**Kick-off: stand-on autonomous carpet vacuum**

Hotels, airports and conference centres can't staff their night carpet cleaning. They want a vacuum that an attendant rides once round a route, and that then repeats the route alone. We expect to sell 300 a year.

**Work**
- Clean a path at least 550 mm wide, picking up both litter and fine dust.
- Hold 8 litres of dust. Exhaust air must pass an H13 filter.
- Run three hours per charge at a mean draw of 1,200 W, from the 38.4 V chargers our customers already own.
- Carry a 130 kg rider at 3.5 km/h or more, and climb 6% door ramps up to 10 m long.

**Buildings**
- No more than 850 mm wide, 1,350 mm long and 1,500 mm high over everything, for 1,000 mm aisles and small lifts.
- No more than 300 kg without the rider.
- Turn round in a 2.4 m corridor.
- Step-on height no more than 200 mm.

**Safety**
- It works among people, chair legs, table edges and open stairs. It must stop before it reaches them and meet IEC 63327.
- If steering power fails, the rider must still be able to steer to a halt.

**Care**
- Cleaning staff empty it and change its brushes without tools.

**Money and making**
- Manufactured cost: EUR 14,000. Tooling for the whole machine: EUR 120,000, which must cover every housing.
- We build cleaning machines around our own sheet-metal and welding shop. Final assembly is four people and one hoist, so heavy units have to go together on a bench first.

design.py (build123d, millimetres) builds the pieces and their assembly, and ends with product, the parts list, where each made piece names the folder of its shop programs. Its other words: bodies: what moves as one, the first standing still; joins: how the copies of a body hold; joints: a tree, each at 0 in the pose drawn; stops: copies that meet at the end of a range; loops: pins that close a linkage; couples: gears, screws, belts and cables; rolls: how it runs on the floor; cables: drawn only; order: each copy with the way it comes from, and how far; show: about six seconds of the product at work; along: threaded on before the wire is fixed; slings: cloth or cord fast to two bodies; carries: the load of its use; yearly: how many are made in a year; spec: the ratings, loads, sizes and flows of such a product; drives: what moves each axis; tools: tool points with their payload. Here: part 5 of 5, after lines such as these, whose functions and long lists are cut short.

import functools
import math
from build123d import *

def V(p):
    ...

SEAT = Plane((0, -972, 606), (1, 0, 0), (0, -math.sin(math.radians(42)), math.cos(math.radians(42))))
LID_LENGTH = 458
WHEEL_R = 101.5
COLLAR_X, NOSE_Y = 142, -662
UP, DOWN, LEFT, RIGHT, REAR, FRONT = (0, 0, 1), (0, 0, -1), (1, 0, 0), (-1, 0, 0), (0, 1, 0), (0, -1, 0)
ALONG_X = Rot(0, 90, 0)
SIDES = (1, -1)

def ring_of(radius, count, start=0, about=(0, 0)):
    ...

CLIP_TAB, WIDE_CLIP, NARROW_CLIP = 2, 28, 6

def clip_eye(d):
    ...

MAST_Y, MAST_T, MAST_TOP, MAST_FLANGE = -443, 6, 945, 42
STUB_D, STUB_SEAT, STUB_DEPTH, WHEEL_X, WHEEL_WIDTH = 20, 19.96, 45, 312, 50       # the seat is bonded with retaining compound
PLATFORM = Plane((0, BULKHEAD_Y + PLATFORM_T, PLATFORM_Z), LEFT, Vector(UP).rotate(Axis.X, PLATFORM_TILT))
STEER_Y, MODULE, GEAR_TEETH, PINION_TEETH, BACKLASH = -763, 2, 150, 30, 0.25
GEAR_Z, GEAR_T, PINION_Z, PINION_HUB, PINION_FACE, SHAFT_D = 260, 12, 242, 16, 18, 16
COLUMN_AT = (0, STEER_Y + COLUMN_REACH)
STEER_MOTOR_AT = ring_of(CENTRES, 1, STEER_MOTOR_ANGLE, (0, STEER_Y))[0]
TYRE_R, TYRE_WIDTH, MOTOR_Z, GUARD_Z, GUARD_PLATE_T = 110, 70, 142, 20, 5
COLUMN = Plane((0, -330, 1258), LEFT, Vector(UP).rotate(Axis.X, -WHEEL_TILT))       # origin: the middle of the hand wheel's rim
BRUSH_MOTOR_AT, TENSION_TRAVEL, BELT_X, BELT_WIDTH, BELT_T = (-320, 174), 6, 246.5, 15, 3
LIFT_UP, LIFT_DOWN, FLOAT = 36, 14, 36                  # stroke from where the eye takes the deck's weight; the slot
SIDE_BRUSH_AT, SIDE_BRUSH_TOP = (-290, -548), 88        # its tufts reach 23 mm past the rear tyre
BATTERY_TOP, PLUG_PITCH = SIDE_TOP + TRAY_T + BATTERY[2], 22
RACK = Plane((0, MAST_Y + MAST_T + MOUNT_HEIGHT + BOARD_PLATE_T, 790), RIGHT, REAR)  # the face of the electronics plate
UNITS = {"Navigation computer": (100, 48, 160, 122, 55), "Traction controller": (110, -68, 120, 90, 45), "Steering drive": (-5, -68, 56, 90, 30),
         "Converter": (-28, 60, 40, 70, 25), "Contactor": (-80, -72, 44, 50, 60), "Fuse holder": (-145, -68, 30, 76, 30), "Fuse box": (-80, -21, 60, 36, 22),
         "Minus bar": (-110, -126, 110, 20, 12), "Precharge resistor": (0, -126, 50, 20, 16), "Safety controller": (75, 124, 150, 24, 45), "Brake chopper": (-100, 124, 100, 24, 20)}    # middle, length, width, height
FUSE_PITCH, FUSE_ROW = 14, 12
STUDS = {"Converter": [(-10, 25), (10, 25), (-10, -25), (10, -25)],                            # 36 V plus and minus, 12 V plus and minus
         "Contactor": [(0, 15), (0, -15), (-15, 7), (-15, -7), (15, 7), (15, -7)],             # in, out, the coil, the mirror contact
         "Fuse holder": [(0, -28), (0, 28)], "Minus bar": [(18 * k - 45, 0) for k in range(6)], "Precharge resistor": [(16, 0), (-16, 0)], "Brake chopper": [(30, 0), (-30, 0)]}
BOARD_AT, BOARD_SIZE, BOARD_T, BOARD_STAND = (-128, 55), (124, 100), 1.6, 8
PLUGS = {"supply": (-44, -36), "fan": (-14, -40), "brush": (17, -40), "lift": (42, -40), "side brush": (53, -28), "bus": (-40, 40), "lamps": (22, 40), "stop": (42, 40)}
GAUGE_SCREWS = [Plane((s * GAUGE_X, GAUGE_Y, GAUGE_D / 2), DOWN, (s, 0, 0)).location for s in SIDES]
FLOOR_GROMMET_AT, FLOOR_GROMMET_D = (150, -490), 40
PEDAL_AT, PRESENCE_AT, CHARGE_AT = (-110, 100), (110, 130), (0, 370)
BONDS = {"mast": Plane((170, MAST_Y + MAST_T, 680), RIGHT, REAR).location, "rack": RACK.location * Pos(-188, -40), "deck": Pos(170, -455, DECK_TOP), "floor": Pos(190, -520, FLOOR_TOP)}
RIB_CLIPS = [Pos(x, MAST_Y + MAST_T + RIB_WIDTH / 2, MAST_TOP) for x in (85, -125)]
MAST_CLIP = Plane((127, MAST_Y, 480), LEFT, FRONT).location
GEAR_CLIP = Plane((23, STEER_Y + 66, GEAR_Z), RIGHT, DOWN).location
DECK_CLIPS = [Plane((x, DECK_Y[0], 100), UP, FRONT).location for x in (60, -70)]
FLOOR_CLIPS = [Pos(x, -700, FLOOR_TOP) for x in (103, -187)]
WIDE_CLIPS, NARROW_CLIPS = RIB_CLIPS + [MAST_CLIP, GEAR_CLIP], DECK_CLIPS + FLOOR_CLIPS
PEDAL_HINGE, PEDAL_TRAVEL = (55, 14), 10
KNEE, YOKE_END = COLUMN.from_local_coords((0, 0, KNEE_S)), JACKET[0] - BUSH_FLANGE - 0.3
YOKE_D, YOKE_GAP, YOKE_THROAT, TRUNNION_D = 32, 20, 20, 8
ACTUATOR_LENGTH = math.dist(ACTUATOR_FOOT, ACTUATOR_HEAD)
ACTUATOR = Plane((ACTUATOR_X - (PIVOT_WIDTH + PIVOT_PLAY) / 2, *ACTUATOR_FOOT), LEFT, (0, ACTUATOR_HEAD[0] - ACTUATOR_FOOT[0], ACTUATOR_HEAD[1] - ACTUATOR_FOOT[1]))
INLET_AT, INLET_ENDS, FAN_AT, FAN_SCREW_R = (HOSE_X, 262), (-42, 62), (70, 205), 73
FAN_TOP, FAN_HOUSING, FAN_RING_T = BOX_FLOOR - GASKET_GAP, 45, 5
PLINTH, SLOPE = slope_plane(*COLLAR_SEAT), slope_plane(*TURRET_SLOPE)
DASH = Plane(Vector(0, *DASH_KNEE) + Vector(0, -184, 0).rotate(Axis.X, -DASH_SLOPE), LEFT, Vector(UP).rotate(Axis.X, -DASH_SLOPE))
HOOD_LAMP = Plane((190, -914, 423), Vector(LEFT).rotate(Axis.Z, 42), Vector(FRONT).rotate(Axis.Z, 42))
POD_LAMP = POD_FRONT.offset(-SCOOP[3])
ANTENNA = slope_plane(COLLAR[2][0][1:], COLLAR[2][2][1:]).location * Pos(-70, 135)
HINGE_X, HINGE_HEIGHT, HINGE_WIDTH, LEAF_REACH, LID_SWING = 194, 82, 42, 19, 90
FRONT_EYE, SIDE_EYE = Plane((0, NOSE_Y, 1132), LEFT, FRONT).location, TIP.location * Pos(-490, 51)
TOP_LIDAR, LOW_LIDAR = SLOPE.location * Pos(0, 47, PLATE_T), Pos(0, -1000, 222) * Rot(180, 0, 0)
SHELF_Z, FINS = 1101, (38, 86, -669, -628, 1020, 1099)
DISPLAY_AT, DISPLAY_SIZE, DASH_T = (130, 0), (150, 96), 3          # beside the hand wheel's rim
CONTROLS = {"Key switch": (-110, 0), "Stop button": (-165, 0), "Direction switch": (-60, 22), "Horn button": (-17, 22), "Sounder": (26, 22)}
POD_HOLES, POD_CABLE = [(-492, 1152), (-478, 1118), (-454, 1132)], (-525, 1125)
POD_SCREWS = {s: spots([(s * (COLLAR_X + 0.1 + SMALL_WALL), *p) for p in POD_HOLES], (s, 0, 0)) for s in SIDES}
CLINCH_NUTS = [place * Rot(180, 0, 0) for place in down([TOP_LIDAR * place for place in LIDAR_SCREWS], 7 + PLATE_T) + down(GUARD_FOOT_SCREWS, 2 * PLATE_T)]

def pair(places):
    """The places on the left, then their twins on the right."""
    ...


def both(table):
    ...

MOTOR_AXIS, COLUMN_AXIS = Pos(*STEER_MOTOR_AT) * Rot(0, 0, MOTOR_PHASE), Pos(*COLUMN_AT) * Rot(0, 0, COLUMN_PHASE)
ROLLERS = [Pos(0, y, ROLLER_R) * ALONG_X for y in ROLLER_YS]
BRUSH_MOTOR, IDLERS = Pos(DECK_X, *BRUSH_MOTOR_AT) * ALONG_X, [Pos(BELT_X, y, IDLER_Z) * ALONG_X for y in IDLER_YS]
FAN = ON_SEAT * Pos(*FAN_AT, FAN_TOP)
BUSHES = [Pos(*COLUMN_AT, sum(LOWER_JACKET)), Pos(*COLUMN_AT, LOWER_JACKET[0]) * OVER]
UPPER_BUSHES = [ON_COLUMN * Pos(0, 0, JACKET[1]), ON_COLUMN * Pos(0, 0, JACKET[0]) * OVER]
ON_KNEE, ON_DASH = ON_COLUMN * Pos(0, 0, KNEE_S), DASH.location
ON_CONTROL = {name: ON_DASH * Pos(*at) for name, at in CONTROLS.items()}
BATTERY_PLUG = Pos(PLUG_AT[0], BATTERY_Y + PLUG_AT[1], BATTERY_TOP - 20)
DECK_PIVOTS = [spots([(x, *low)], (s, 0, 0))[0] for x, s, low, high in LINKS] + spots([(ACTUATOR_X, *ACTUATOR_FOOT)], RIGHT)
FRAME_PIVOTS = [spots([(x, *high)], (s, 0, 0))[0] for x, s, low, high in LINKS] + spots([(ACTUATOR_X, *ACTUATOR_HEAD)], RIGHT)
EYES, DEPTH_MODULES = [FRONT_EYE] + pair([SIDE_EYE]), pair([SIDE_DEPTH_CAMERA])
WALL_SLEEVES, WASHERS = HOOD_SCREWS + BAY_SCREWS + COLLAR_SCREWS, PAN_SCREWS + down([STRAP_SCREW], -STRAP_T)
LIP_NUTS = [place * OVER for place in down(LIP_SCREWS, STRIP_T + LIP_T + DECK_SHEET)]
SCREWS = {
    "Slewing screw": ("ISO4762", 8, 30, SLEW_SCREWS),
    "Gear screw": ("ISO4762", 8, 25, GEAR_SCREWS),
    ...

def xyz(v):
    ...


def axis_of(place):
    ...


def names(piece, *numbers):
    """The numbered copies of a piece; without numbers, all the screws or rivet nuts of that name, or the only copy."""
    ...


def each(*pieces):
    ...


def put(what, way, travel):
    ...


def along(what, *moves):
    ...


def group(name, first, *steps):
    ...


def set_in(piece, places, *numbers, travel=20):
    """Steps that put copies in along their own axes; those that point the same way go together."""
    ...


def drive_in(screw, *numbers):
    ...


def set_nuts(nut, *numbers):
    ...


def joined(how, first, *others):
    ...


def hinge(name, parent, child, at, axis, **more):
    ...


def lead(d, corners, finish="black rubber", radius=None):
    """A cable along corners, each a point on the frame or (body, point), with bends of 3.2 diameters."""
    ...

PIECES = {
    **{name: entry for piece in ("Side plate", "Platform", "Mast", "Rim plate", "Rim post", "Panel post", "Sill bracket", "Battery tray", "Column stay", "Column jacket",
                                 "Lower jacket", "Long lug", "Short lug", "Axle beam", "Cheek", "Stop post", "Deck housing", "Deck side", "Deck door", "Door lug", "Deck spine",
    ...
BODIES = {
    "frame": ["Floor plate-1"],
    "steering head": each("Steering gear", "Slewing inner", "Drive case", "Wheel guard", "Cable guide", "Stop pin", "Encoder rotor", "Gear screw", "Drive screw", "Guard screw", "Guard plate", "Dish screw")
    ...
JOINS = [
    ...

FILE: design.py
    *[join for k, side in ((1, "left"), (2, "right")) for join in (
        [f"Magnet-{k}", f"Panel post-{k}", "glue"], [f"Striker-{k}", f"Side panel {side}-1", "glue"], [f"Striker-{k}", f"Magnet-{k}", "magnet"],
        [f"Front lamp housing-{k}", "Hood-1", "press"], [f"Pod lamp housing-{k}", f"Pod {side}-1", "press"],
        *[[f"{lamp} lens-{k}", f"{lamp} housing-{k}", "press"] for lamp in ("Front lamp", "Pod lamp")],
        *joined("crimp", f"Fender {side}-1", *names("Fender nut", 3 * k - 2, 3 * k - 1, 3 * k)), *joined("crimp", f"Pod {side}-1", *names("Plate nut", 3 + 2 * k, 4 + 2 * k)))],
    *joined("crimp", "Collar-1", *names("Plate nut", 1, 2, 3, 4)),      # a rivet nut grips by the fold of its shank behind the wall
    *[join for nut, piece in (("Bumper nut", "Bumper-1"), ("Collar nut", "Collar-1"), ("Dash nut", "Hood-1"), ("Box nut", "Bag box-1")) for join in joined("crimp", piece, *names(nut))]]

SEAT_UP, COLUMN_UP = SEAT.z_dir, COLUMN.z_dir
JOINTS = [
    hinge("steering", "frame", "steering head", (0, STEER_Y, GEAR_Z), UP, range=[-90, 90]),
    hinge("traction", "steering head", "front wheel", (0, STEER_Y, TYRE_R), LEFT),
    hinge("steering motor", "frame", "motor pinion", (*STEER_MOTOR_AT, PINION_Z), UP),
    hinge("column", "frame", "column", (*COLUMN_AT, PINION_Z), UP),
    {**hinge("hand wheel", "frame", "hand wheel", KNEE, COLUMN_UP), "axis": [round(c, 6) for c in COLUMN_UP]},
    hinge("cross", "column", "cross", KNEE, LEFT),
    hinge("left wheel", "frame", "left wheel", (WHEEL_X + WHEEL_WIDTH / 2, 0, WHEEL_R), LEFT),
    hinge("right wheel", "frame", "right wheel", (-WHEEL_X - WHEEL_WIDTH / 2, 0, WHEEL_R), LEFT),
    hinge("pedal", "frame", "treadle", PLATFORM.from_local_coords((PEDAL_AT[0], PEDAL_AT[1] + PEDAL_HINGE[0], PEDAL_HINGE[1])), LEFT, range=[0, PEDAL_TRAVEL],
          holds_by=["Pedal base-1", "Pedal treadle-1"]),      # the unit's own spring returns it to 0; it keeps no setting
    *[hinge(body, "frame", body, FRAME_PIVOTS[k].position, LEFT) for k, body in enumerate(("left link", "right link", "upper link", "actuator"))],
    hinge("deck", "left link", "deck", DECK_PIVOTS[0].position, LEFT),
    {"name": "lift", "type": "slide", "on": "actuator", "moves": "actuator rod", "at": xyz(ACTUATOR.origin), "axis": xyz(ACTUATOR.z_dir), "range": [-LIFT_DOWN, LIFT_UP], "after": {"float": 0}},
    {"name": "float", "type": "slide", "on": "actuator rod", "moves": "float bush", "at": xyz(ACTUATOR.origin), "axis": xyz(ACTUATOR.z_dir), "range": [0, FLOAT],
     "after": {"lift": -LIFT_DOWN}, "holds_by": "load"},      # with the rod out, the floor moves the deck
    *[hinge(f"{side} gauge wheel", "deck", f"{side} gauge wheel", place.position, LEFT) for side, place in zip(("left", "right"), GAUGE_SCREWS)],
    hinge("front roller", "deck", "front roller", ROLLERS[0].position, LEFT), hinge("rear roller", "deck", "rear roller", ROLLERS[1].position, LEFT),
    hinge("brush motor", "deck", "brush rotor", BRUSH_MOTOR.position, LEFT), *[hinge(body, "deck", body, place.position, LEFT) for body, place in zip(("idler", "second idler"), IDLERS)],
    hinge("side brush", "deck", "side brush", (*SIDE_BRUSH_AT, SIDE_BRUSH_TOP), UP),
    hinge("fan", "frame", "impeller", FAN.position, SEAT_UP),
    hinge("lid", "frame", "lid", SEAT.from_local_coords((0, LID_LENGTH, HINGE_HEIGHT)), RIGHT, range=[0, LID_SWING], holds_by=["Hood leaf-1", "Lid leaf-1"])]


def wheel_steps(k, way):
    rings = lambda j: [f"Wheel bearing inner-{j}", f"Wheel bearing outer-{j}"]
    return [put(f"Stub axle-{k}", way, 60),
            group(f"wheel {k}", [f"Rear hub-{k}", f"Rear tyre-{k}"], put(rings(2 * k - 1), -V(way), 30), put(f"Wheel spacer-{k}", way, 50), put(rings(2 * k), way, 30)),
            put(f"@wheel {k}", way, 70), put(f"Large washer-{k}", way, 20), *drive_in("Axle screw", k)]


def end_steps(j, way):
    """A stub in its bearing block, which goes on to an end plate from inside."""
    return [group(f"end {j}", f"Bearing block-{j}", *[put([f"Roller bearing inner-{k}", f"Roller bearing outer-{k}"], way, 30) for k in (2 * j - 1, 2 * j)],
                  group(f"stub {j}", f"Roller stub-{j}", put(f"Drive pin-{j}", UP, 30)), put(f"@stub {j}", -V(way), 70)), put(f"@end {j}", -V(way), 520)]


def link_steps(k, way):
    return [group(f"link {k}", f"Link-{k}", put(names("Link bush", k, k + 3), way, 15)), put(f"@link {k}", UP, 100), put(f"Pivot screw-{k}", way, 20)]


def pod_steps(k, side):
    s, tip, under = SIDES[k - 1], axis_of(EYES[k]), axis_of(DEPTH_MODULES[k - 1])
    return [group(f"{side} pod", f"Pod {side}-1", *set_nuts("Plate nut", 3 + 2 * k, 4 + 2 * k)), put(f"@{side} pod", (s, 0, 0), 150),
            *set_in("Pod sleeve", both(POD_SCREWS), 3 * k - 2, 3 * k - 1, 3 * k, travel=230), *set_in("Pod screw", SCREWS["Pod screw"][3], 3 * k - 2, 3 * k - 1, 3 * k, travel=230),
            put([f"Pod lamp housing-{k}", f"Pod lamp lens-{k}"], axis_of(pair([POD_LAMP.location])[k - 1]), 40),
            group(f"{side} cameras", f"Camera plate {side}-1", put(f"Camera-{k + 1}", -V(tip), 20), *drive_in("Camera screw", 2 * k + 1, 2 * k + 2),
                  along(f"Depth module-{k}", V(under) * -4, (0, -80, 0)), *drive_in("Module screw", 2 * k - 1, 2 * k)),
            put(f"@{side} cameras", (s, 0, 0), 70), *drive_in("Plate screw", 3 + 2 * k, 4 + 2 * k)]


def clip_steps(*numbers):
    clips = [f"{size} clip-{k}" for size in ("Wide", "Narrow") for k in (1, 2, 3, 4)]
    return [put(clips[k - 1], axis_of((WIDE_CLIPS + NARROW_CLIPS)[k - 1]), 10) for k in numbers] + drive_in("Clip screw", *numbers)


def bond_steps(*numbers):
    return set_in("Bond lug", list(BONDS.values()), *numbers, travel=10) + drive_in("Bond screw", *numbers)


def carrier_steps(side, s):
    return along(f"Box carrier {side}-1", (0, -38, 0), (-80 * s, 0, 0), SEAT.y_dir * -54, SEAT_UP * 320)


ORDER = [
    # the frame is welded in a jig and powder coated
    {"put": ["Floor plate-1"]}, put("Side plate-1", LEFT, 30), put("Side plate-2", RIGHT, 30), put("Platform-1", REAR, 330), put("Axle beam-1", LEFT, 560),
    put("Cheek-1", LEFT, 20), put("Cheek-2", RIGHT, 20), put(["Mast-1", "Battery tray-1", "Rim post-1", "Rim post-2", "Lower jacket-1"], UP, 260),
    put("Mast rib-1", REAR, 30), put("Mast rib-2", FRONT, 60), put("Rim plate-1", UP, 150),
    put(["Long lug-1", "Long lug-2", "Short lug-1", "Stop post-1", "Stop post-2", "Tip pad-1", "Tip pad-2"], DOWN, 240), put(["Long lug-3", "Column stay-1", "Column stay-2"], FRONT, 540), put("Column jacket-1", COLUMN_UP, 120),
    put(["Panel post-1", "Sill bracket-1", "Sill bracket-2"], LEFT, 90), put(["Panel post-2", "Sill bracket-3", "Sill bracket-4"], RIGHT, 90),
    *wheel_steps(1, LEFT), *wheel_steps(2, RIGHT),
    # steering
    *set_in("Column bush", BUSHES, travel=30), *set_in("Upper bush", UPPER_BUSHES, travel=30), put("Floor grommet-1", UP, 20), put(names("Edge trim", 1, 2), REAR, 20),
    *clip_steps(1, 2, 3, 7, 8), *bond_steps(1, 4), put("Ring dowel-1", UP, 30), put("Diamond pin-1", DOWN, 30),
    put(["Steering motor-1", "Steering output-1"], UP, 90), *drive_in("Steering motor screw"), put("Hex shaft-1", UP, 130),
    put("Pinion-1", DOWN, 60), put("Pinion pin-1", axis_of(MOTOR_AXIS * ALONG_X), 32), put("Pinion-2", DOWN, 60), put("Pinion pin-2", axis_of(COLUMN_AXIS * ALONG_X), 32),
    # the gear guard, with its spacers screwed on, rides up on the wheel drive and is fixed from above
    group("steering head", "Steering gear-1", *clip_steps(4),
          group("gear guard", "Gear guard-1", put(names("Guard spacer", 1, 2, 3, 4), UP, 50), put(names("Washer", 1, 2, 3, 4), DOWN, 10), *drive_in("Gear guard screw")), put("@gear guard", DOWN, 50),
          put(["Drive case-1", "Drive wheel-1"], DOWN, 20), *drive_in("Drive screw"), put(["Cable guide-1", "Stop pin-1", "Ring dowel-2", "Diamond pin-2"], UP, 30),
          put(["Slewing outer-1", "Slewing inner-1"], UP, 80), *drive_in("Gear screw"), put("Guard plate-1", DOWN, 60), *drive_in("Guard screw"), put("Wheel guard-1", DOWN, 60), *drive_in("Dish screw")),
    put("@steering head", DOWN, 300), *drive_in("Slewing screw"), *drive_in("Pillar screw"),
    put(["Encoder case-1", "Encoder rotor-1"], UP, 120), *drive_in("Encoder screw"),
    group("slip joint", "Slip sleeve-1", put("Column tube-1", UP, 20)), put("@slip joint", UP, 80),
    {**put(["Lower yoke-1", "Joint cross-1", "Upper yoke-1"], LEFT, 60), "aside": {copy: [0, 0, -30] for copy in each("Slip sleeve", "Column tube")}},      # the tube is slid down meanwhile
    put("Column pin-1", LEFT, 40), put("Upper shaft-1", COLUMN_UP, 330), put("Column pin-2", LEFT, 40), *drive_in("Sleeve screw"),
    # the deck is built and run on a bench
    group("deck", "Deck housing-1", put("Deflector-1", DOWN, 110), put("Deck side-1", LEFT, 20), put(["Deck spigot-1", "Deck spine-1", "Long lug-4"] + names("Short lug", 2, 3) + names("Door lug", 1, 2, 3), UP, 90), put(["Side arm-1", "Wheel arm-1", "Wheel arm-2"], FRONT, 20),
          *link_steps(1, LEFT), *link_steps(2, RIGHT), *link_steps(3, LEFT),
          put("Front lip-1", DOWN, 45), put("Front strip-1", DOWN, 45), *drive_in("Lip screw"), *set_in("Lip nut", LIP_NUTS, travel=10), put("Vacuum shoe-1", DOWN, 30), *drive_in("Shoe screw"),
          *[put([f"Gauge hub-{k}", f"Gauge wheel-{k}"], axis_of(place), 20) for k, place in enumerate(GAUGE_SCREWS, 1)], *set_in("Gauge screw", GAUGE_SCREWS, travel=32), *clip_steps(5, 6), *bond_steps(3),
          put(names("Cover post", 1, 2, 5), LEFT, 20), *drive_in("Post screw", 1, 2, 5), group("brush motor", ["Brush motor-1", "Brush rotor-1"], put("Motor pulley-1", LEFT, 30)),
          along("@brush motor", (-2.5, 0, 0), (0, 0, 100)), *drive_in("Brush motor screw"), *end_steps(1, LEFT), *end_steps(3, LEFT), *drive_in("Block screw", *range(1, 7)),
          put(["Roller pulley-1", "Roller pulley-2"], LEFT, 40), *drive_in("Set screw"), *[put([f"Idler inner-{k}", f"Idler outer-{k}"], LEFT, 50) for k in (1, 2)], put(names("Idler sleeve", 1, 2), LEFT, 40),
          {"put": ["Belt-1"], "in_place": "wound"},      # an endless belt, laid over the flanges with the motor slid down
          put("Deck cover left-1", LEFT, 50), *drive_in("Cover screw", 1, 2), put(names("Roller", 1, 2), RIGHT, 520),
          group("door", "Deck door-1", put(names("Cover post", 3, 4), RIGHT, 20), *drive_in("Post screw", 3, 4), *end_steps(2, RIGHT), *end_steps(4, RIGHT), *drive_in("Block screw", *range(7, 13)),
                put("Deck cover right-1", RIGHT, 50), *drive_in("Cover screw", 3, 4)), put("@door", RIGHT, 70),
          group("tray", "Tray channel-1", put("Tray end-1", LEFT, 10), put("Tray flange-1", RIGHT, 10)), put("@tray", RIGHT, 520), put(names("Thumb screw", 1, 2, 3), RIGHT, 40),
          put(["Side motor-1", "Side shaft-1"], DOWN, 90), *drive_in("Side motor screw"), put("Side brush-1", DOWN, 50), put("Side brush screw-1", DOWN, 20)),
    put("@deck", DOWN, 300), *set_in("Pivot screw", DECK_PIVOTS + FRAME_PIVOTS, 5, 6, travel=260), along("Pivot screw-7", (30, 0, 0), (0, 20, 0), (300, 0, 0)),
    along(["Actuator case-1", "Actuator rod-1"], (-16, 0, 0), ACTUATOR.z_dir * 300), along("Float bush-1", (-20, 0, 0), (0, 0, 35), (-320, 0, 0)),
    along("Pivot screw-4", (-20, 0, 0), (0, 0, 35), (-320, 0, 0)), put("Pivot screw-8", RIGHT, 320),
    # platform and electrics
    put("Grommet-1", REAR, 20), put(["Mat-1", "Presence switch-1"], PLATFORM.z_dir, 30), put(["Pedal base-1", "Pedal treadle-1"], PLATFORM.z_dir, 30), *drive_in("Pedal screw"), put("Charge socket-1", REAR, 30), *drive_in("Socket screw"),
    put("Static strap-1", REAR, 20), put("Washer-5", REAR, 20), *drive_in("Strap screw"),
    put(names("Rubber mount", 1, 2, 3, 4), REAR, 20),
    group("rack", "Electronics plate-1", put(each(*UNITS) + names("Board spacer", 1, 2, 3, 4), REAR, 70), *drive_in("Unit screw"), put("Tool board-1", REAR, 70), *drive_in("Board screw"), *bond_steps(2)),
    put("@rack", REAR, 300), *drive_in("Rack screw"),
    group("low lidar", "Lidar bracket-1", put("Lidar-1", DOWN, 20), *drive_in("Lidar screw")), put("@low lidar", FRONT, 130), *drive_in("Bracket screw"),
    # covers
    group("bumper", "Bumper-1", *set_nuts("Bumper nut")), put("@bumper", FRONT, 520), *drive_in("Bumper screw"), put("Pad shim-1", LEFT, 90), put("Pad shim-2", RIGHT, 90), *drive_in("Pad screw"),
    *[step for k, side in ((1, "left"), (2, "right")) for step in (
        group(f"{side} fender", f"Fender {side}-1", *set_nuts("Fender nut", 3 * k - 2, 3 * k - 1, 3 * k)), put(f"@{side} fender", (SIDES[k - 1], 0, 0), 150))], *drive_in("Fender screw"),
    group("hood", "Hood-1", *set_nuts("Dash nut"),
          *[put([f"Front lamp housing-{k + 1}", f"Front lamp lens-{k + 1}"], axis_of(place), 40) for k, place in enumerate(pair([HOOD_LAMP.location]))],
          group("collar", "Collar-1", *set_nuts("Collar nut"), *set_nuts("Plate nut", 1, 2, 3, 4), put("Antenna-1", axis_of(ANTENNA), 30), along("Panel nut-1", V(axis_of(ANTENNA)) * -14, (70, 0, 0), PLINTH.z_dir * -150)),
          put("@collar", PLINTH.z_dir, 60), *set_in("Wall sleeve", WALL_SLEEVES, 7, 8, 9, 10), *drive_in("Collar screw"), *pod_steps(1, "left"), *pod_steps(2, "right"),
          group("front sensors", ["Depth camera case-1", "Depth camera front-1"], put("Fin bank-1", LEFT, 20), put("Fin bank-2", RIGHT, 20), *drive_in("Fin screw"),
                group("sensor plate", "Sensor plate-1", *set_in("Clinch nut", CLINCH_NUTS, travel=5)), put("@sensor plate", UP, 20), *drive_in("Shelf screw"),
                put("Camera-1", REAR, 50), *drive_in("Camera screw", 1, 2), put("Lidar-2", SLOPE.z_dir, 20), *drive_in("Top lidar screw"), put("Lidar guard-1", SLOPE.y_dir, 70), *drive_in("Lidar guard screw")),
          put("@front sensors", FRONT, 100), *drive_in("Plate screw", 1, 2, 3, 4),
          group("dash", "Dash plate-1", put(each("Display", *CONTROLS), DASH.z_dir, 50), *drive_in("Display screw"), put(names("Panel nut", 2, 3, 4, 5, 6), -DASH.z_dir, 50)),
          put("@dash", DASH.z_dir, 60), *drive_in("Dash screw")),
    along("@hood", COLUMN_UP * 160, (0, 0, 720)), *set_in("Wall sleeve", WALL_SLEEVES, 1, 2, 3, 4, 5, 6), *drive_in("Hood screw"),
    put("Column pin-3", LEFT, 40), put("Hand wheel-1", COLUMN_UP, 60), put("Large washer-3", COLUMN_UP, 60), *drive_in("Hand wheel screw"), put("Wheel cap-1", COLUMN_UP, 40),
    # air path, lid and side panels
    carrier_steps("left", 1), carrier_steps("right", -1), *drive_in("Carrier screw"),
    group("bag box", "Bag box-1", *set_nuts("Box nut"), put(["Inlet spigot-1", "Fan gasket-1", "Relief valve-1"], -SEAT_UP, 70),
          put(names("Grid post", 1, 2, 3), SEAT_UP, 160), put(names("Sealing washer", 4, 5, 6), -SEAT_UP, 10), *drive_in("Grid foot screw"),
          put(["Fan case-1", "Fan rotor-1"], -SEAT_UP, 60), put(names("Fan spacer", 1, 2, 3), -SEAT_UP, 140), put("Fan ring-1", -SEAT_UP, 100),
          put(names("Sealing washer", 1, 2, 3), SEAT_UP, 160), *drive_in("Fan screw"), put("Exhaust filter-1", -SEAT_UP, 100), put("Box gasket-1", SEAT_UP, 160)),
    put("@bag box", SEAT_UP, 380), *drive_in("Box screw"), {"put": ["Hose-1"], "in_place": "threaded"},
    put(["Motor filter-1", "Filter seal-1"], SEAT_UP, 240), put("Bag grid-1", SEAT_UP, 220), *drive_in("Grid screw"), put("Bag-1", SEAT_UP, 220),
    group("box cover", "Box cover-1", put(names("Cover spacer", 1, 2), -SEAT_UP, 10)), put("@box cover", SEAT_UP, 90), put(names("Long thumb screw", 1, 2), SEAT_UP, 90),
    group("lid", "Lid-1", *[put([f"Hood leaf-{k}", f"Lid leaf-{k}"], SEAT_UP, 20) for k in (1, 2)], *drive_in("Lid leaf screw")), put("@lid", SEAT_UP, 150),
    *[along(names("Hood leaf screw", 2 * k + 1, 2 * k + 2), V(axis_of(SCREWS["Hood leaf screw"][3][0])) * 16, (0, 400, 0), (0, 0, -160), (s * 200, 0, 0)) for k, s in enumerate(SIDES)],
    # the battery goes in last, and comes out first, through the left side panel's opening
    put("Battery-1", LEFT, 560), *[along(f"Tie rod-{k}", (0, 0, 52), (s * 150, 0, 0)) for k, s in enumerate(SIDES, 1)], along("Hold-down bar-1", (0, 0, 25), (560, 0, 0)),
    put(names("Tie nut", 1, 2), UP, 20), along("Battery plug-1", (0, 0, 30), (220, 0, 0)),

    *[step for k, side in ((1, "left"), (2, "right")) for step in (
        put(f"Magnet-{k}", (SIDES[k - 1], 0, 0), 40), group(f"{side} panel", f"Side panel {side}-1", put(f"Striker-{k}", (-SIDES[k - 1], 0, 0), 80)), put(f"@{side} panel", (SIDES[k - 1], 0, 0), 110))],
    *drive_in("Sill screw")]

# Cables
# Rails: battery 38.4 V through its plug, fused at 80 A; all returns meet on the minus bar. The contactor feeds the traction controller (70 A), the brake chopper,
# which holds the switched rail under 45 V, and, through the fuse box, steering drive (15 A) and tool board (40 A).
# Ahead of the contactor the fuse box feeds the key (5 A), and so the safety controller and the converter (12 V 8 A, for the computer), and takes the charging socket (40 A), whose interlock blocks traction.
# Traction motor (46 A peak): traction controller, a 12 mm cable of 2 x 6 mm2; its brake and encoder: a 6 mm cable; both run down the steering axis. Pedal and presence switch: its inputs.
# Steering motor and absolute encoder: steering drive. Fan (20 A), brush (15 A), lift, side brush and the four lamps (12 V): tool board.
# Both lidars, cameras, depth cameras, antenna, display, direction switch, horn button and sounder: computer, which powers them and commands the three drivers over CAN.
# The safety controller reads both contacts of the stop button, the lower lidar's field outputs, the computer's heartbeat and the contactor's mirror contact. It charges the rail through
# the resistor before it closes the contactor. On a fault it drops the contactor, takes the torque off both drives, which lets the brake close, and blocks the board's gate driver.
# Rack and deck are bonded to the frame, and a strap leads static to the floor.
RED, EARTH, UNDER_RACK = "red rubber", "green rubber", BATTERY_TOP + 14


def behind(place, depth, run=30, x=0, y=0, body="frame"):
    """The last two corners of a cable that meets a unit from behind, depth below its place."""
    return [(body, (place * Pos(x, y, -depth - reach)).position) for reach in (run, 0)]


def off_rack(u, v, w, y):
    """The first two corners of a cable that leaves the rack straight back, as far as y."""
    start = RACK.from_local_coords((u, v, w))
    return [start, Vector(start.X, y, start.Z)]


def jack(unit, k, y, shift=0):
    u, v, length, width, height = UNITS[unit]
    return off_rack(u - length / 2 + 14.5 + 25 * k + shift, v - width / 2 + 12, height - 8, y)


def stud(unit, k, y, shift=0):
    u, v, length, width, height = UNITS[unit]
    return off_rack(u + STUDS[unit][k][0] + shift, v + STUDS[unit][k][1], height + 10, y)


def plug(name, y, shift=0):
    return off_rack(BOARD_AT[0] + PLUGS[name][0] + shift, BOARD_AT[1] + PLUGS[name][1], BOARD_STAND + BOARD_T, y)


def pole(s, z):
    start = (BATTERY_PLUG * Pos(-s * PLUG_PITCH / 2, 0, 0)).position
    return [start, Vector(start.X, start.Y, z)]


def in_clip(place, d, x=0, y=0, z=0):
    return (place * clip_eye(d)).position + Vector(x, y, z)


def over_mast(start, clip, x, z, y):
    """Through a clip on the mast's upper rib, x and z from its middle, and on as far as y."""
    eye = in_clip(RIB_CLIPS[clip], WIDE_CLIP, x, 0, z)
    return [*start, (eye.X, start[1].Y, eye.Z), (eye.X, y, eye.Z)]


def down_mast(x):
    """Past the lower rib, through the clip on the mast, and through the floor."""
    eye, y = in_clip(MAST_CLIP, WIDE_CLIP, x), FLOOR_GROMMET_AT[1]
    return [(eye.X, y - 5, 640), eye + Vector(0, 0, 50), eye - Vector(0, 0, 50), (eye.X, y - 3, 360), (eye.X, y - 3, 262)]


def down_steering(start, x, reach, end, via):
    """Through the mast's window, the cable guide and the clip under the gear, to the wheel drive."""
    z = in_clip(GEAR_CLIP, WIDE_CLIP).Z - 5
    head = [(x, STEER_Y - 3, z), (x, STEER_Y + reach, z), (end, STEER_Y + reach, 197), (end, STEER_Y + 22, 197)]
    return [*under_rack(start, via, -480), (x - 50, -570, 570), (x - 40, STEER_Y + 70, 440), (x, STEER_Y - 3, 440), *[("steering head", p) for p in head]]


def from_lug(name, way, body="frame"):
    return [(body, (BONDS[name] * Pos(*p)).position) for p in ((5 * way[0], 5 * way[1], 0.5), (30 * way[0], 30 * way[1], 14))]


def under_rack(start, x, y):
    return [*start, (x, start[1].Y, UNDER_RACK), (x, y, UNDER_RACK)]


def to_collar(start, clip, slot, x, t, height):
    """Over the mast and up through the hood's top opening, t along the plinth."""
    return [*over_mast(start, clip, *ring_of(10, 12)[slot], MAST_Y - 10), PLINTH.from_local_coords((x, t, -45)), PLINTH.from_local_coords((x, t, height))]


def into_pod(s, y, z):
    return [(s * x, POD_CABLE[0] + y, POD_CABLE[1] + z) for x in (COLLAR_X - 45, COLLAR_X + 30)]


def fuse(k, out, y, shift=0):
    u, v, length, width, height = UNITS["Fuse box"]
    return off_rack(u + FUSE_PITCH * (k - 1.5) + shift, v + (FUSE_ROW if out else -FUSE_ROW), height + 10, y)


def from_socket(x, z):
    return [(x, PLATFORM.origin.Y, CHARGE_AT[1]), (x, -162, CHARGE_AT[1]), (x, -162, z)]


def from_platform(at, k):
    """From a unit on the platform, through bulkhead, floor and mast."""
    (x, y), side, (gx, gy) = at, 2.5 * SIDES[k], FLOOR_GROMMET_AT
    return [PLATFORM.from_local_coords((x, y, 6.5)), PLATFORM.from_local_coords((x, 22, 6.5)), (x / 4, -122, 195), (-side, -122, 195), (-side, -175 + side, 195), (-side, -175 + side, 285 + side),
            (gx - side, -215, 285 + side), (gx - side, gy + 10, 285 + side), *under_rack(jack("Traction controller", 1, -322 + side, -2 * side), gx - side, gy + 10)[::-1]]


def to_low_lidar(start, x):
    """Under the rack, through the clip on the floor, x from its middle, and down beside the bracket."""
    run = [(LIDAR_EYE.X, -455, LIDAR_EYE.Z), LIDAR_EYE - Vector(0, 50, 0), (-45, -860, 330), (-45, -938, 330), (-45, -938, 217), (-20, -950, 217)]
    return [*under_rack(start, x - 105, x / 2 - 455), *[V(p) + Vector(x, x / 2, 0) for p in run], (x - 20, LOW_LIDAR.position.Y + 29, 217)]


PC, TRACTION, STEERING, SAFETY, MINUS = "Navigation computer", "Traction controller", "Steering drive", "Safety controller", "Minus bar"
KEY, STOP = ON_CONTROL["Key switch"], ON_CONTROL["Stop button"]
ENCODER_EYE, LIDAR_EYE = (in_clip(place, NARROW_CLIP) for place in FLOOR_CLIPS)
DECK_EYE = in_clip(DECK_CLIPS[0], NARROW_CLIP)
CABLES = [
    # supply
    lead(8, [*pole(1, 694), stud("Fuse holder", 0, 0)[0]], RED),
    lead(8, [*pole(-1, 664), stud(MINUS, 0, 0)[0]]),
    lead(8, [*stud("Fuse holder", 1, -310), *stud("Contactor", 0, -310)[::-1]], RED),
    lead(8, [*stud("Contactor", 1, -290), *jack(TRACTION, 0, -290)[::-1]], RED),
    lead(8, [*stud(MINUS, 1, -275), *jack(TRACTION, 3, -275)[::-1]]),
    lead(6, [*stud("Contactor", 1, -270, 2), *fuse(2, False, -270)[::-1]], RED),
    lead(6, [*stud("Fuse holder", 1, -285, -3), *fuse(0, False, -285)[::-1]], RED),
    lead(5, [*fuse(2, True, -275), *plug("supply", -275, 3.6)[::-1]], RED),
    lead(5, [*stud(MINUS, 2, -260), *plug("supply", -260, -3.6)[::-1]]),
    lead(4, [*fuse(3, True, -330), *jack(STEERING, 1, -330, -6)[::-1]], RED),
    lead(4, [*stud(MINUS, 3, -325), *jack(STEERING, 1, -325)[::-1]]),
    lead(4, [*stud("Contactor", 1, -255, -2), *stud("Brake chopper", 0, -255)[::-1]], RED),
    lead(4, [*stud(MINUS, 2, -245, 2), *stud("Brake chopper", 1, -245)[::-1]]),
    # charging
    lead(5, [*from_socket(9, 760), *fuse(0, True, -250)[::-1]], RED),
    lead(5, [*from_socket(-9, 664), *stud(MINUS, 4, -250)[::-1]]),
    lead(4, [*from_socket(0, 700), *jack(TRACTION, 2, -250, 7)[::-1]]),
    # key, 12 V and CAN
    lead(4, [*fuse(1, True, -235), (-110, -235, 900), *behind(KEY, 40, x=-5)], RED),
    lead(4, [*behind(KEY, 40, x=5)[::-1], *stud("Converter", 0, -300)[::-1]], RED),
    lead(4, [*stud(MINUS, 5, -280), *stud("Converter", 1, -280)[::-1]]),
    lead(4, [*stud("Converter", 2, -335), *jack(PC, 0, -335, -6)[::-1]], RED),
    lead(4, [*stud("Converter", 3, -345), *jack(PC, 0, -345, -2)[::-1]]),
    lead(4, [*plug("bus", -305), *jack(PC, 0, -305, 2)[::-1]]),
    lead(4, [*jack(PC, 2, -335, -6), *jack(TRACTION, 1, -335)[::-1]]),
    lead(4, [*jack(PC, 2, -342), *jack(STEERING, 1, -342, 6)[::-1]]),
    # safety circuit
    lead(4, [*behind(KEY, 40, y=5)[::-1], *jack(SAFETY, 0, -300, -6)[::-1]], RED),
    lead(4, [*stud(MINUS, 5, -265, 2), *jack(SAFETY, 0, -265)[::-1]]),
    lead(4, [*jack(SAFETY, 0, -315, 6), *stud("Precharge resistor", 0, -315)[::-1]], RED),
    lead(4, [*stud("Precharge resistor", 1, -305), *stud("Contactor", 1, -305, -1)[::-1]], RED),
    *[lead(4, [*behind(STOP, 44, x=5 * s)[::-1], *jack(SAFETY, 1, -300, -5 * s)[::-1]]) for s in SIDES],
    *[lead(3, [*jack(SAFETY, 2, -295 + 5 * k, 4 * k - 6), *stud("Contactor", 2 + k, -295 + 5 * k)[::-1]]) for k in range(4)],
    lead(4, [*jack(SAFETY, 3, -320, 6), *jack(TRACTION, 3, -320, 7)[::-1]]),
    lead(4, [*jack(SAFETY, 3, -310), *jack(STEERING, 0, -310, 7)[::-1]]),
    lead(4, [*jack(SAFETY, 3, -330, -6), *plug("stop", -330)[::-1]]),
    lead(4, [*jack(SAFETY, 4, -325, -5), *jack(PC, 5, -325, 6)[::-1]]),
    lead(3, to_low_lidar(jack(SAFETY, 4, -290, 5), 1.5)),
    # bonding
    lead(3, [*from_lug("rack", (-1, 0))[:1], (215, -405, 750), (215, -428, 705), *from_lug("mast", (-1, 0))[::-1]], EARTH),
    lead(3, [*from_lug("floor", (-1, 0)), (150, -502, 325), (150, -502, 240), *from_lug("deck", (0, -1), "deck")[::-1]], EARTH),
    # drives
    lead(12, down_steering(jack(TRACTION, 2, -325, -4), -3, 112, 105, -156)),
    lead(6, down_steering(jack(TRACTION, 2, -340, 4), 6.5, 98, 86, -130)),
    lead(7, [*under_rack(jack(STEERING, 0, -335, -4), 115, -490), (STEER_MOTOR_AT[0], -490, 470), (STEER_MOTOR_AT[0], STEER_MOTOR_AT[1] + 35, 470)]),
    lead(4, [*under_rack(jack(STEERING, 0, -350, 2), 100, -460), (ENCODER_EYE.X, -460, ENCODER_EYE.Z), ENCODER_EYE - Vector(0, 28, 0), (60, STEER_Y + 32, 324), (30, STEER_Y + 16, 324)]),
    lead(8, [*over_mast(plug("fan", -345), 0, 1, -9, -520), (142, -520, 538), (170, -628, 531), SEAT.from_local_coords((FAN_AT[0] + 42, FAN_AT[1], FAN_TOP - 123))]),
    lead(8, [*over_mast(plug("brush", -345), 0, 1, 0, -495), *down_mast(-5), ("deck", (145, -450, 174)), ("deck", (145, BRUSH_MOTOR_AT[0] - 42, 174))]),
    lead(5, [*over_mast(plug("side brush", -330), 0, 9, -4, -495), *down_mast(7),
             *[("deck", p) for p in ((135, DECK_EYE.Y - 6, 150), (110, DECK_EYE.Y, DECK_EYE.Z), (-95, DECK_EYE.Y, DECK_EYE.Z), (-100, SIDE_BRUSH_AT[1] + 6, 100),
                                     (-130, SIDE_BRUSH_AT[1] + 6, 67), (SIDE_BRUSH_AT[0] + 130, SIDE_BRUSH_AT[1] + 6, 67))]]),
    lead(5, [*over_mast(plug("lift", -345), 0, -8, -5, -495), (86, -495, 680), (-42, -530, 680), *behind(ACTUATOR.location * Rot(180, 0, 0), ACTUATOR_LENGTH - 29, 50, y=40, body="actuator")]),
    # platform, lamps, sensors and dash
    *[lead(4, from_platform(at, k)) for k, at in enumerate(((PEDAL_AT[0], PEDAL_AT[1] - 60), (PRESENCE_AT[0], PRESENCE_AT[1] - 87.5)))],
    *[lead(4, [*over_mast(plug("lamps", -350 + 10 * k, 3 * k - 4.5), k, 10 * s, 3, -505), (s * 195, -505, 900), (s * 195, -505, 440), (s * 175, -800, 440), *behind(place, 26)])
      for k, (s, place) in enumerate(zip(SIDES, pair([HOOD_LAMP.location])))],
    *[lead(4, [*to_collar(plug("lamps", -360 + 5 * k, 1.5 + 3 * k), 0, 3 + k, 40 - 10 * k, 150, 35), *into_pod(s, -4, -3), *behind(place, 26, 22)]) for k, (s, place) in enumerate(zip(SIDES, pair([POD_LAMP.location])))],
    *[lead(4, [*to_collar(jack(PC, 3 + k, -335, -6), 1, 1 + k, -28 - 14 * k, 175, 55), *into_pod(s, 0, 4), *behind(EYES[k + 1], 14)]) for k, s in enumerate(SIDES)],
    *[lead(4, [*to_collar(jack(PC, 3 + k, -335), 1, 3 + k, -35 - 14 * k, 175, 30), *into_pod(s, 4, -3), *behind(DEPTH_MODULES[k], 16, 22)]) for k, s in enumerate(SIDES)],
    lead(3, to_low_lidar(jack(PC, 5, -290, -6), -1.5)),
    lead(4, [*to_collar(jack(PC, 1, -335, -6), 1, 0, -28, 140, 30), *behind(TOP_LIDAR, 0, 40)]),
    lead(4, [*to_collar(jack(PC, 1, -335), 1, 11, -35, 130, 30), *behind(FRONT_EYE, 14)]),
    lead(4, [*to_collar(jack(PC, 1, -335, 6), 1, 10, -42, 120, 20), (0, FINS[3] + 25, 1070), (0, FINS[3], 1070)]),
    lead(4, [*to_collar(jack(PC, 5, -335), 1, 8, -49, 200, 30), *behind(ANTENNA, 12, 25)]),
    lead(5, [*jack(PC, 0, -280, 6), *behind(ON_DASH * Pos(*DISPLAY_AT), 25, 40)]),
    *[lead(4, [*jack(PC, 2 + k, -290, 6), *behind(ON_CONTROL[name], 40)]) for k, name in enumerate(("Sounder", "Horn button", "Direction switch"))]]

product = {
    "name": "Stand-on autonomous carpet vacuum",
    "yearly": 300,
    "pieces": PIECES, "bodies": BODIES, "joins": JOINS, "joints": JOINTS,
    "loops": [{"between": [body, "deck"], "at": xyz(DECK_PIVOTS[k].position), "axis": LEFT} for k, body in ((1, "right link"), (2, "upper link"), (3, "float bush"))]
    + [{"between": ["cross", "hand wheel"], "at": xyz(KNEE + COLUMN.y_dir * (YOKE_GAP + YOKE_D) / 4), "axis": [round(c, 6) for c in COLUMN.y_dir]}],
    "couples": [
        {"follows": "steering motor", "drive": "steering", "ratio": -GEAR_TEETH / PINION_TEETH, "between": ["Pinion-1", "Steering gear-1"]},
        {"follows": "column", "drive": "steering motor", "ratio": -1, "between": ["Pinion-2", "Pinion-1"]},
        {"follows": "brush motor", "drive": "front roller", "between": ["Motor pulley-1", "Roller pulley-1"], "belt": "Belt-1"},
        {"follows": "rear roller", "drive": "front roller", "between": ["Roller pulley-2", "Roller pulley-1"], "belt": "Belt-1", "crossed": True},
        *[{"follows": body, "drive": "front roller", "between": [f"Idler outer-{k}", "Roller pulley-1"], "belt": "Belt-1"} for k, body in ((1, "idler"), (2, "second idler"))]],
    "stops": [{"joint": "lid", "at": 0, "between": ["Lid-1", "Hood-1"]}, {"joint": "lid", "at": LID_SWING, "between": ["Lid leaf-1", "Hood leaf-1"]},
              {"joint": "pedal", "at": PEDAL_TRAVEL, "between": ["Pedal treadle-1", "Pedal base-1"]},
              *[{"joint": "lift", "at": at, "between": ["Actuator rod-1", "Actuator case-1"]} for at in (-LIFT_DOWN, LIFT_UP)],
              *[{"joint": "float", "at": at, "between": ["Float bush-1", "Actuator rod-1"]} for at in (0, FLOAT)]],
    "slings": [["Hose-1", "frame", "deck"]],      # a stretch hose, which bends with the deck and never stops it
    "rolls": {"along": FRONT, "wheels": [["traction", "Drive wheel-1"], ["left wheel", "Rear tyre-1"], ["right wheel", "Rear tyre-2"],
                                         ["left gauge wheel", "Gauge wheel-1"], ["right gauge wheel", "Gauge wheel-2"]], "driven_by": "traction"},
    "drives": [
        {"joint": "traction", "by": ["Drive case-1", "Drive wheel-1"], "rated": 33, "peak": 110, "speed": 620, "brake": True},
        {"joint": "steering", "by": ["Steering motor-1", "Steering output-1"], "rated": 58, "peak": 120, "speed": 60},
        {"joint": "lift", "by": ["Actuator case-1", "Actuator rod-1"], "rated": 1000, "peak": 1200, "speed": 12, "brake": True},
        {"joint": "front roller", "by": ["Brush motor-1", "Brush rotor-1"], "rated": 2.2, "peak": 6, "speed": 8730},
        {"joint": "side brush", "by": ["Side motor-1", "Side shaft-1"], "rated": 2.4, "peak": 6, "speed": 600},
        {"joint": "fan", "by": ["Fan case-1", "Fan rotor-1"], "rated": 0.2, "peak": 0.5, "speed": 108000}],
    "tools": [{"on": "Platform-1", "at": xyz(PLATFORM.from_local_coords((0, 140))), "payload_kg": 130}],
    "carries": [{"on": ["Mat-1"], "newtons": 1300}],
    "cables": CABLES,
    "order": ORDER,
    "show": [{"move": {"lift": LIFT_UP, "float": 0}, "seconds": 0.7}, {"move": {"steering": 60}, "seconds": 0.9}, {"move": {"steering": -45}, "seconds": 1.2}, {"move": {"steering": 0, "lift": 0}, "seconds": 0.9},
             {"move": {"lift": -LIFT_DOWN, "float": LIFT_DOWN}, "seconds": 0.3},
             {"move": {"traction": 400, "front roller": 2160, "side brush": 900, "fan": 3600, "pedal": PEDAL_TRAVEL}, "seconds": 2.4, "steady": True}, {"move": {"lid": 70, "pedal": 0}, "seconds": 1}],
    "spec": {"grams": 255000, "volts": 38.4, "watts": 1200, "run_hours": 3}}
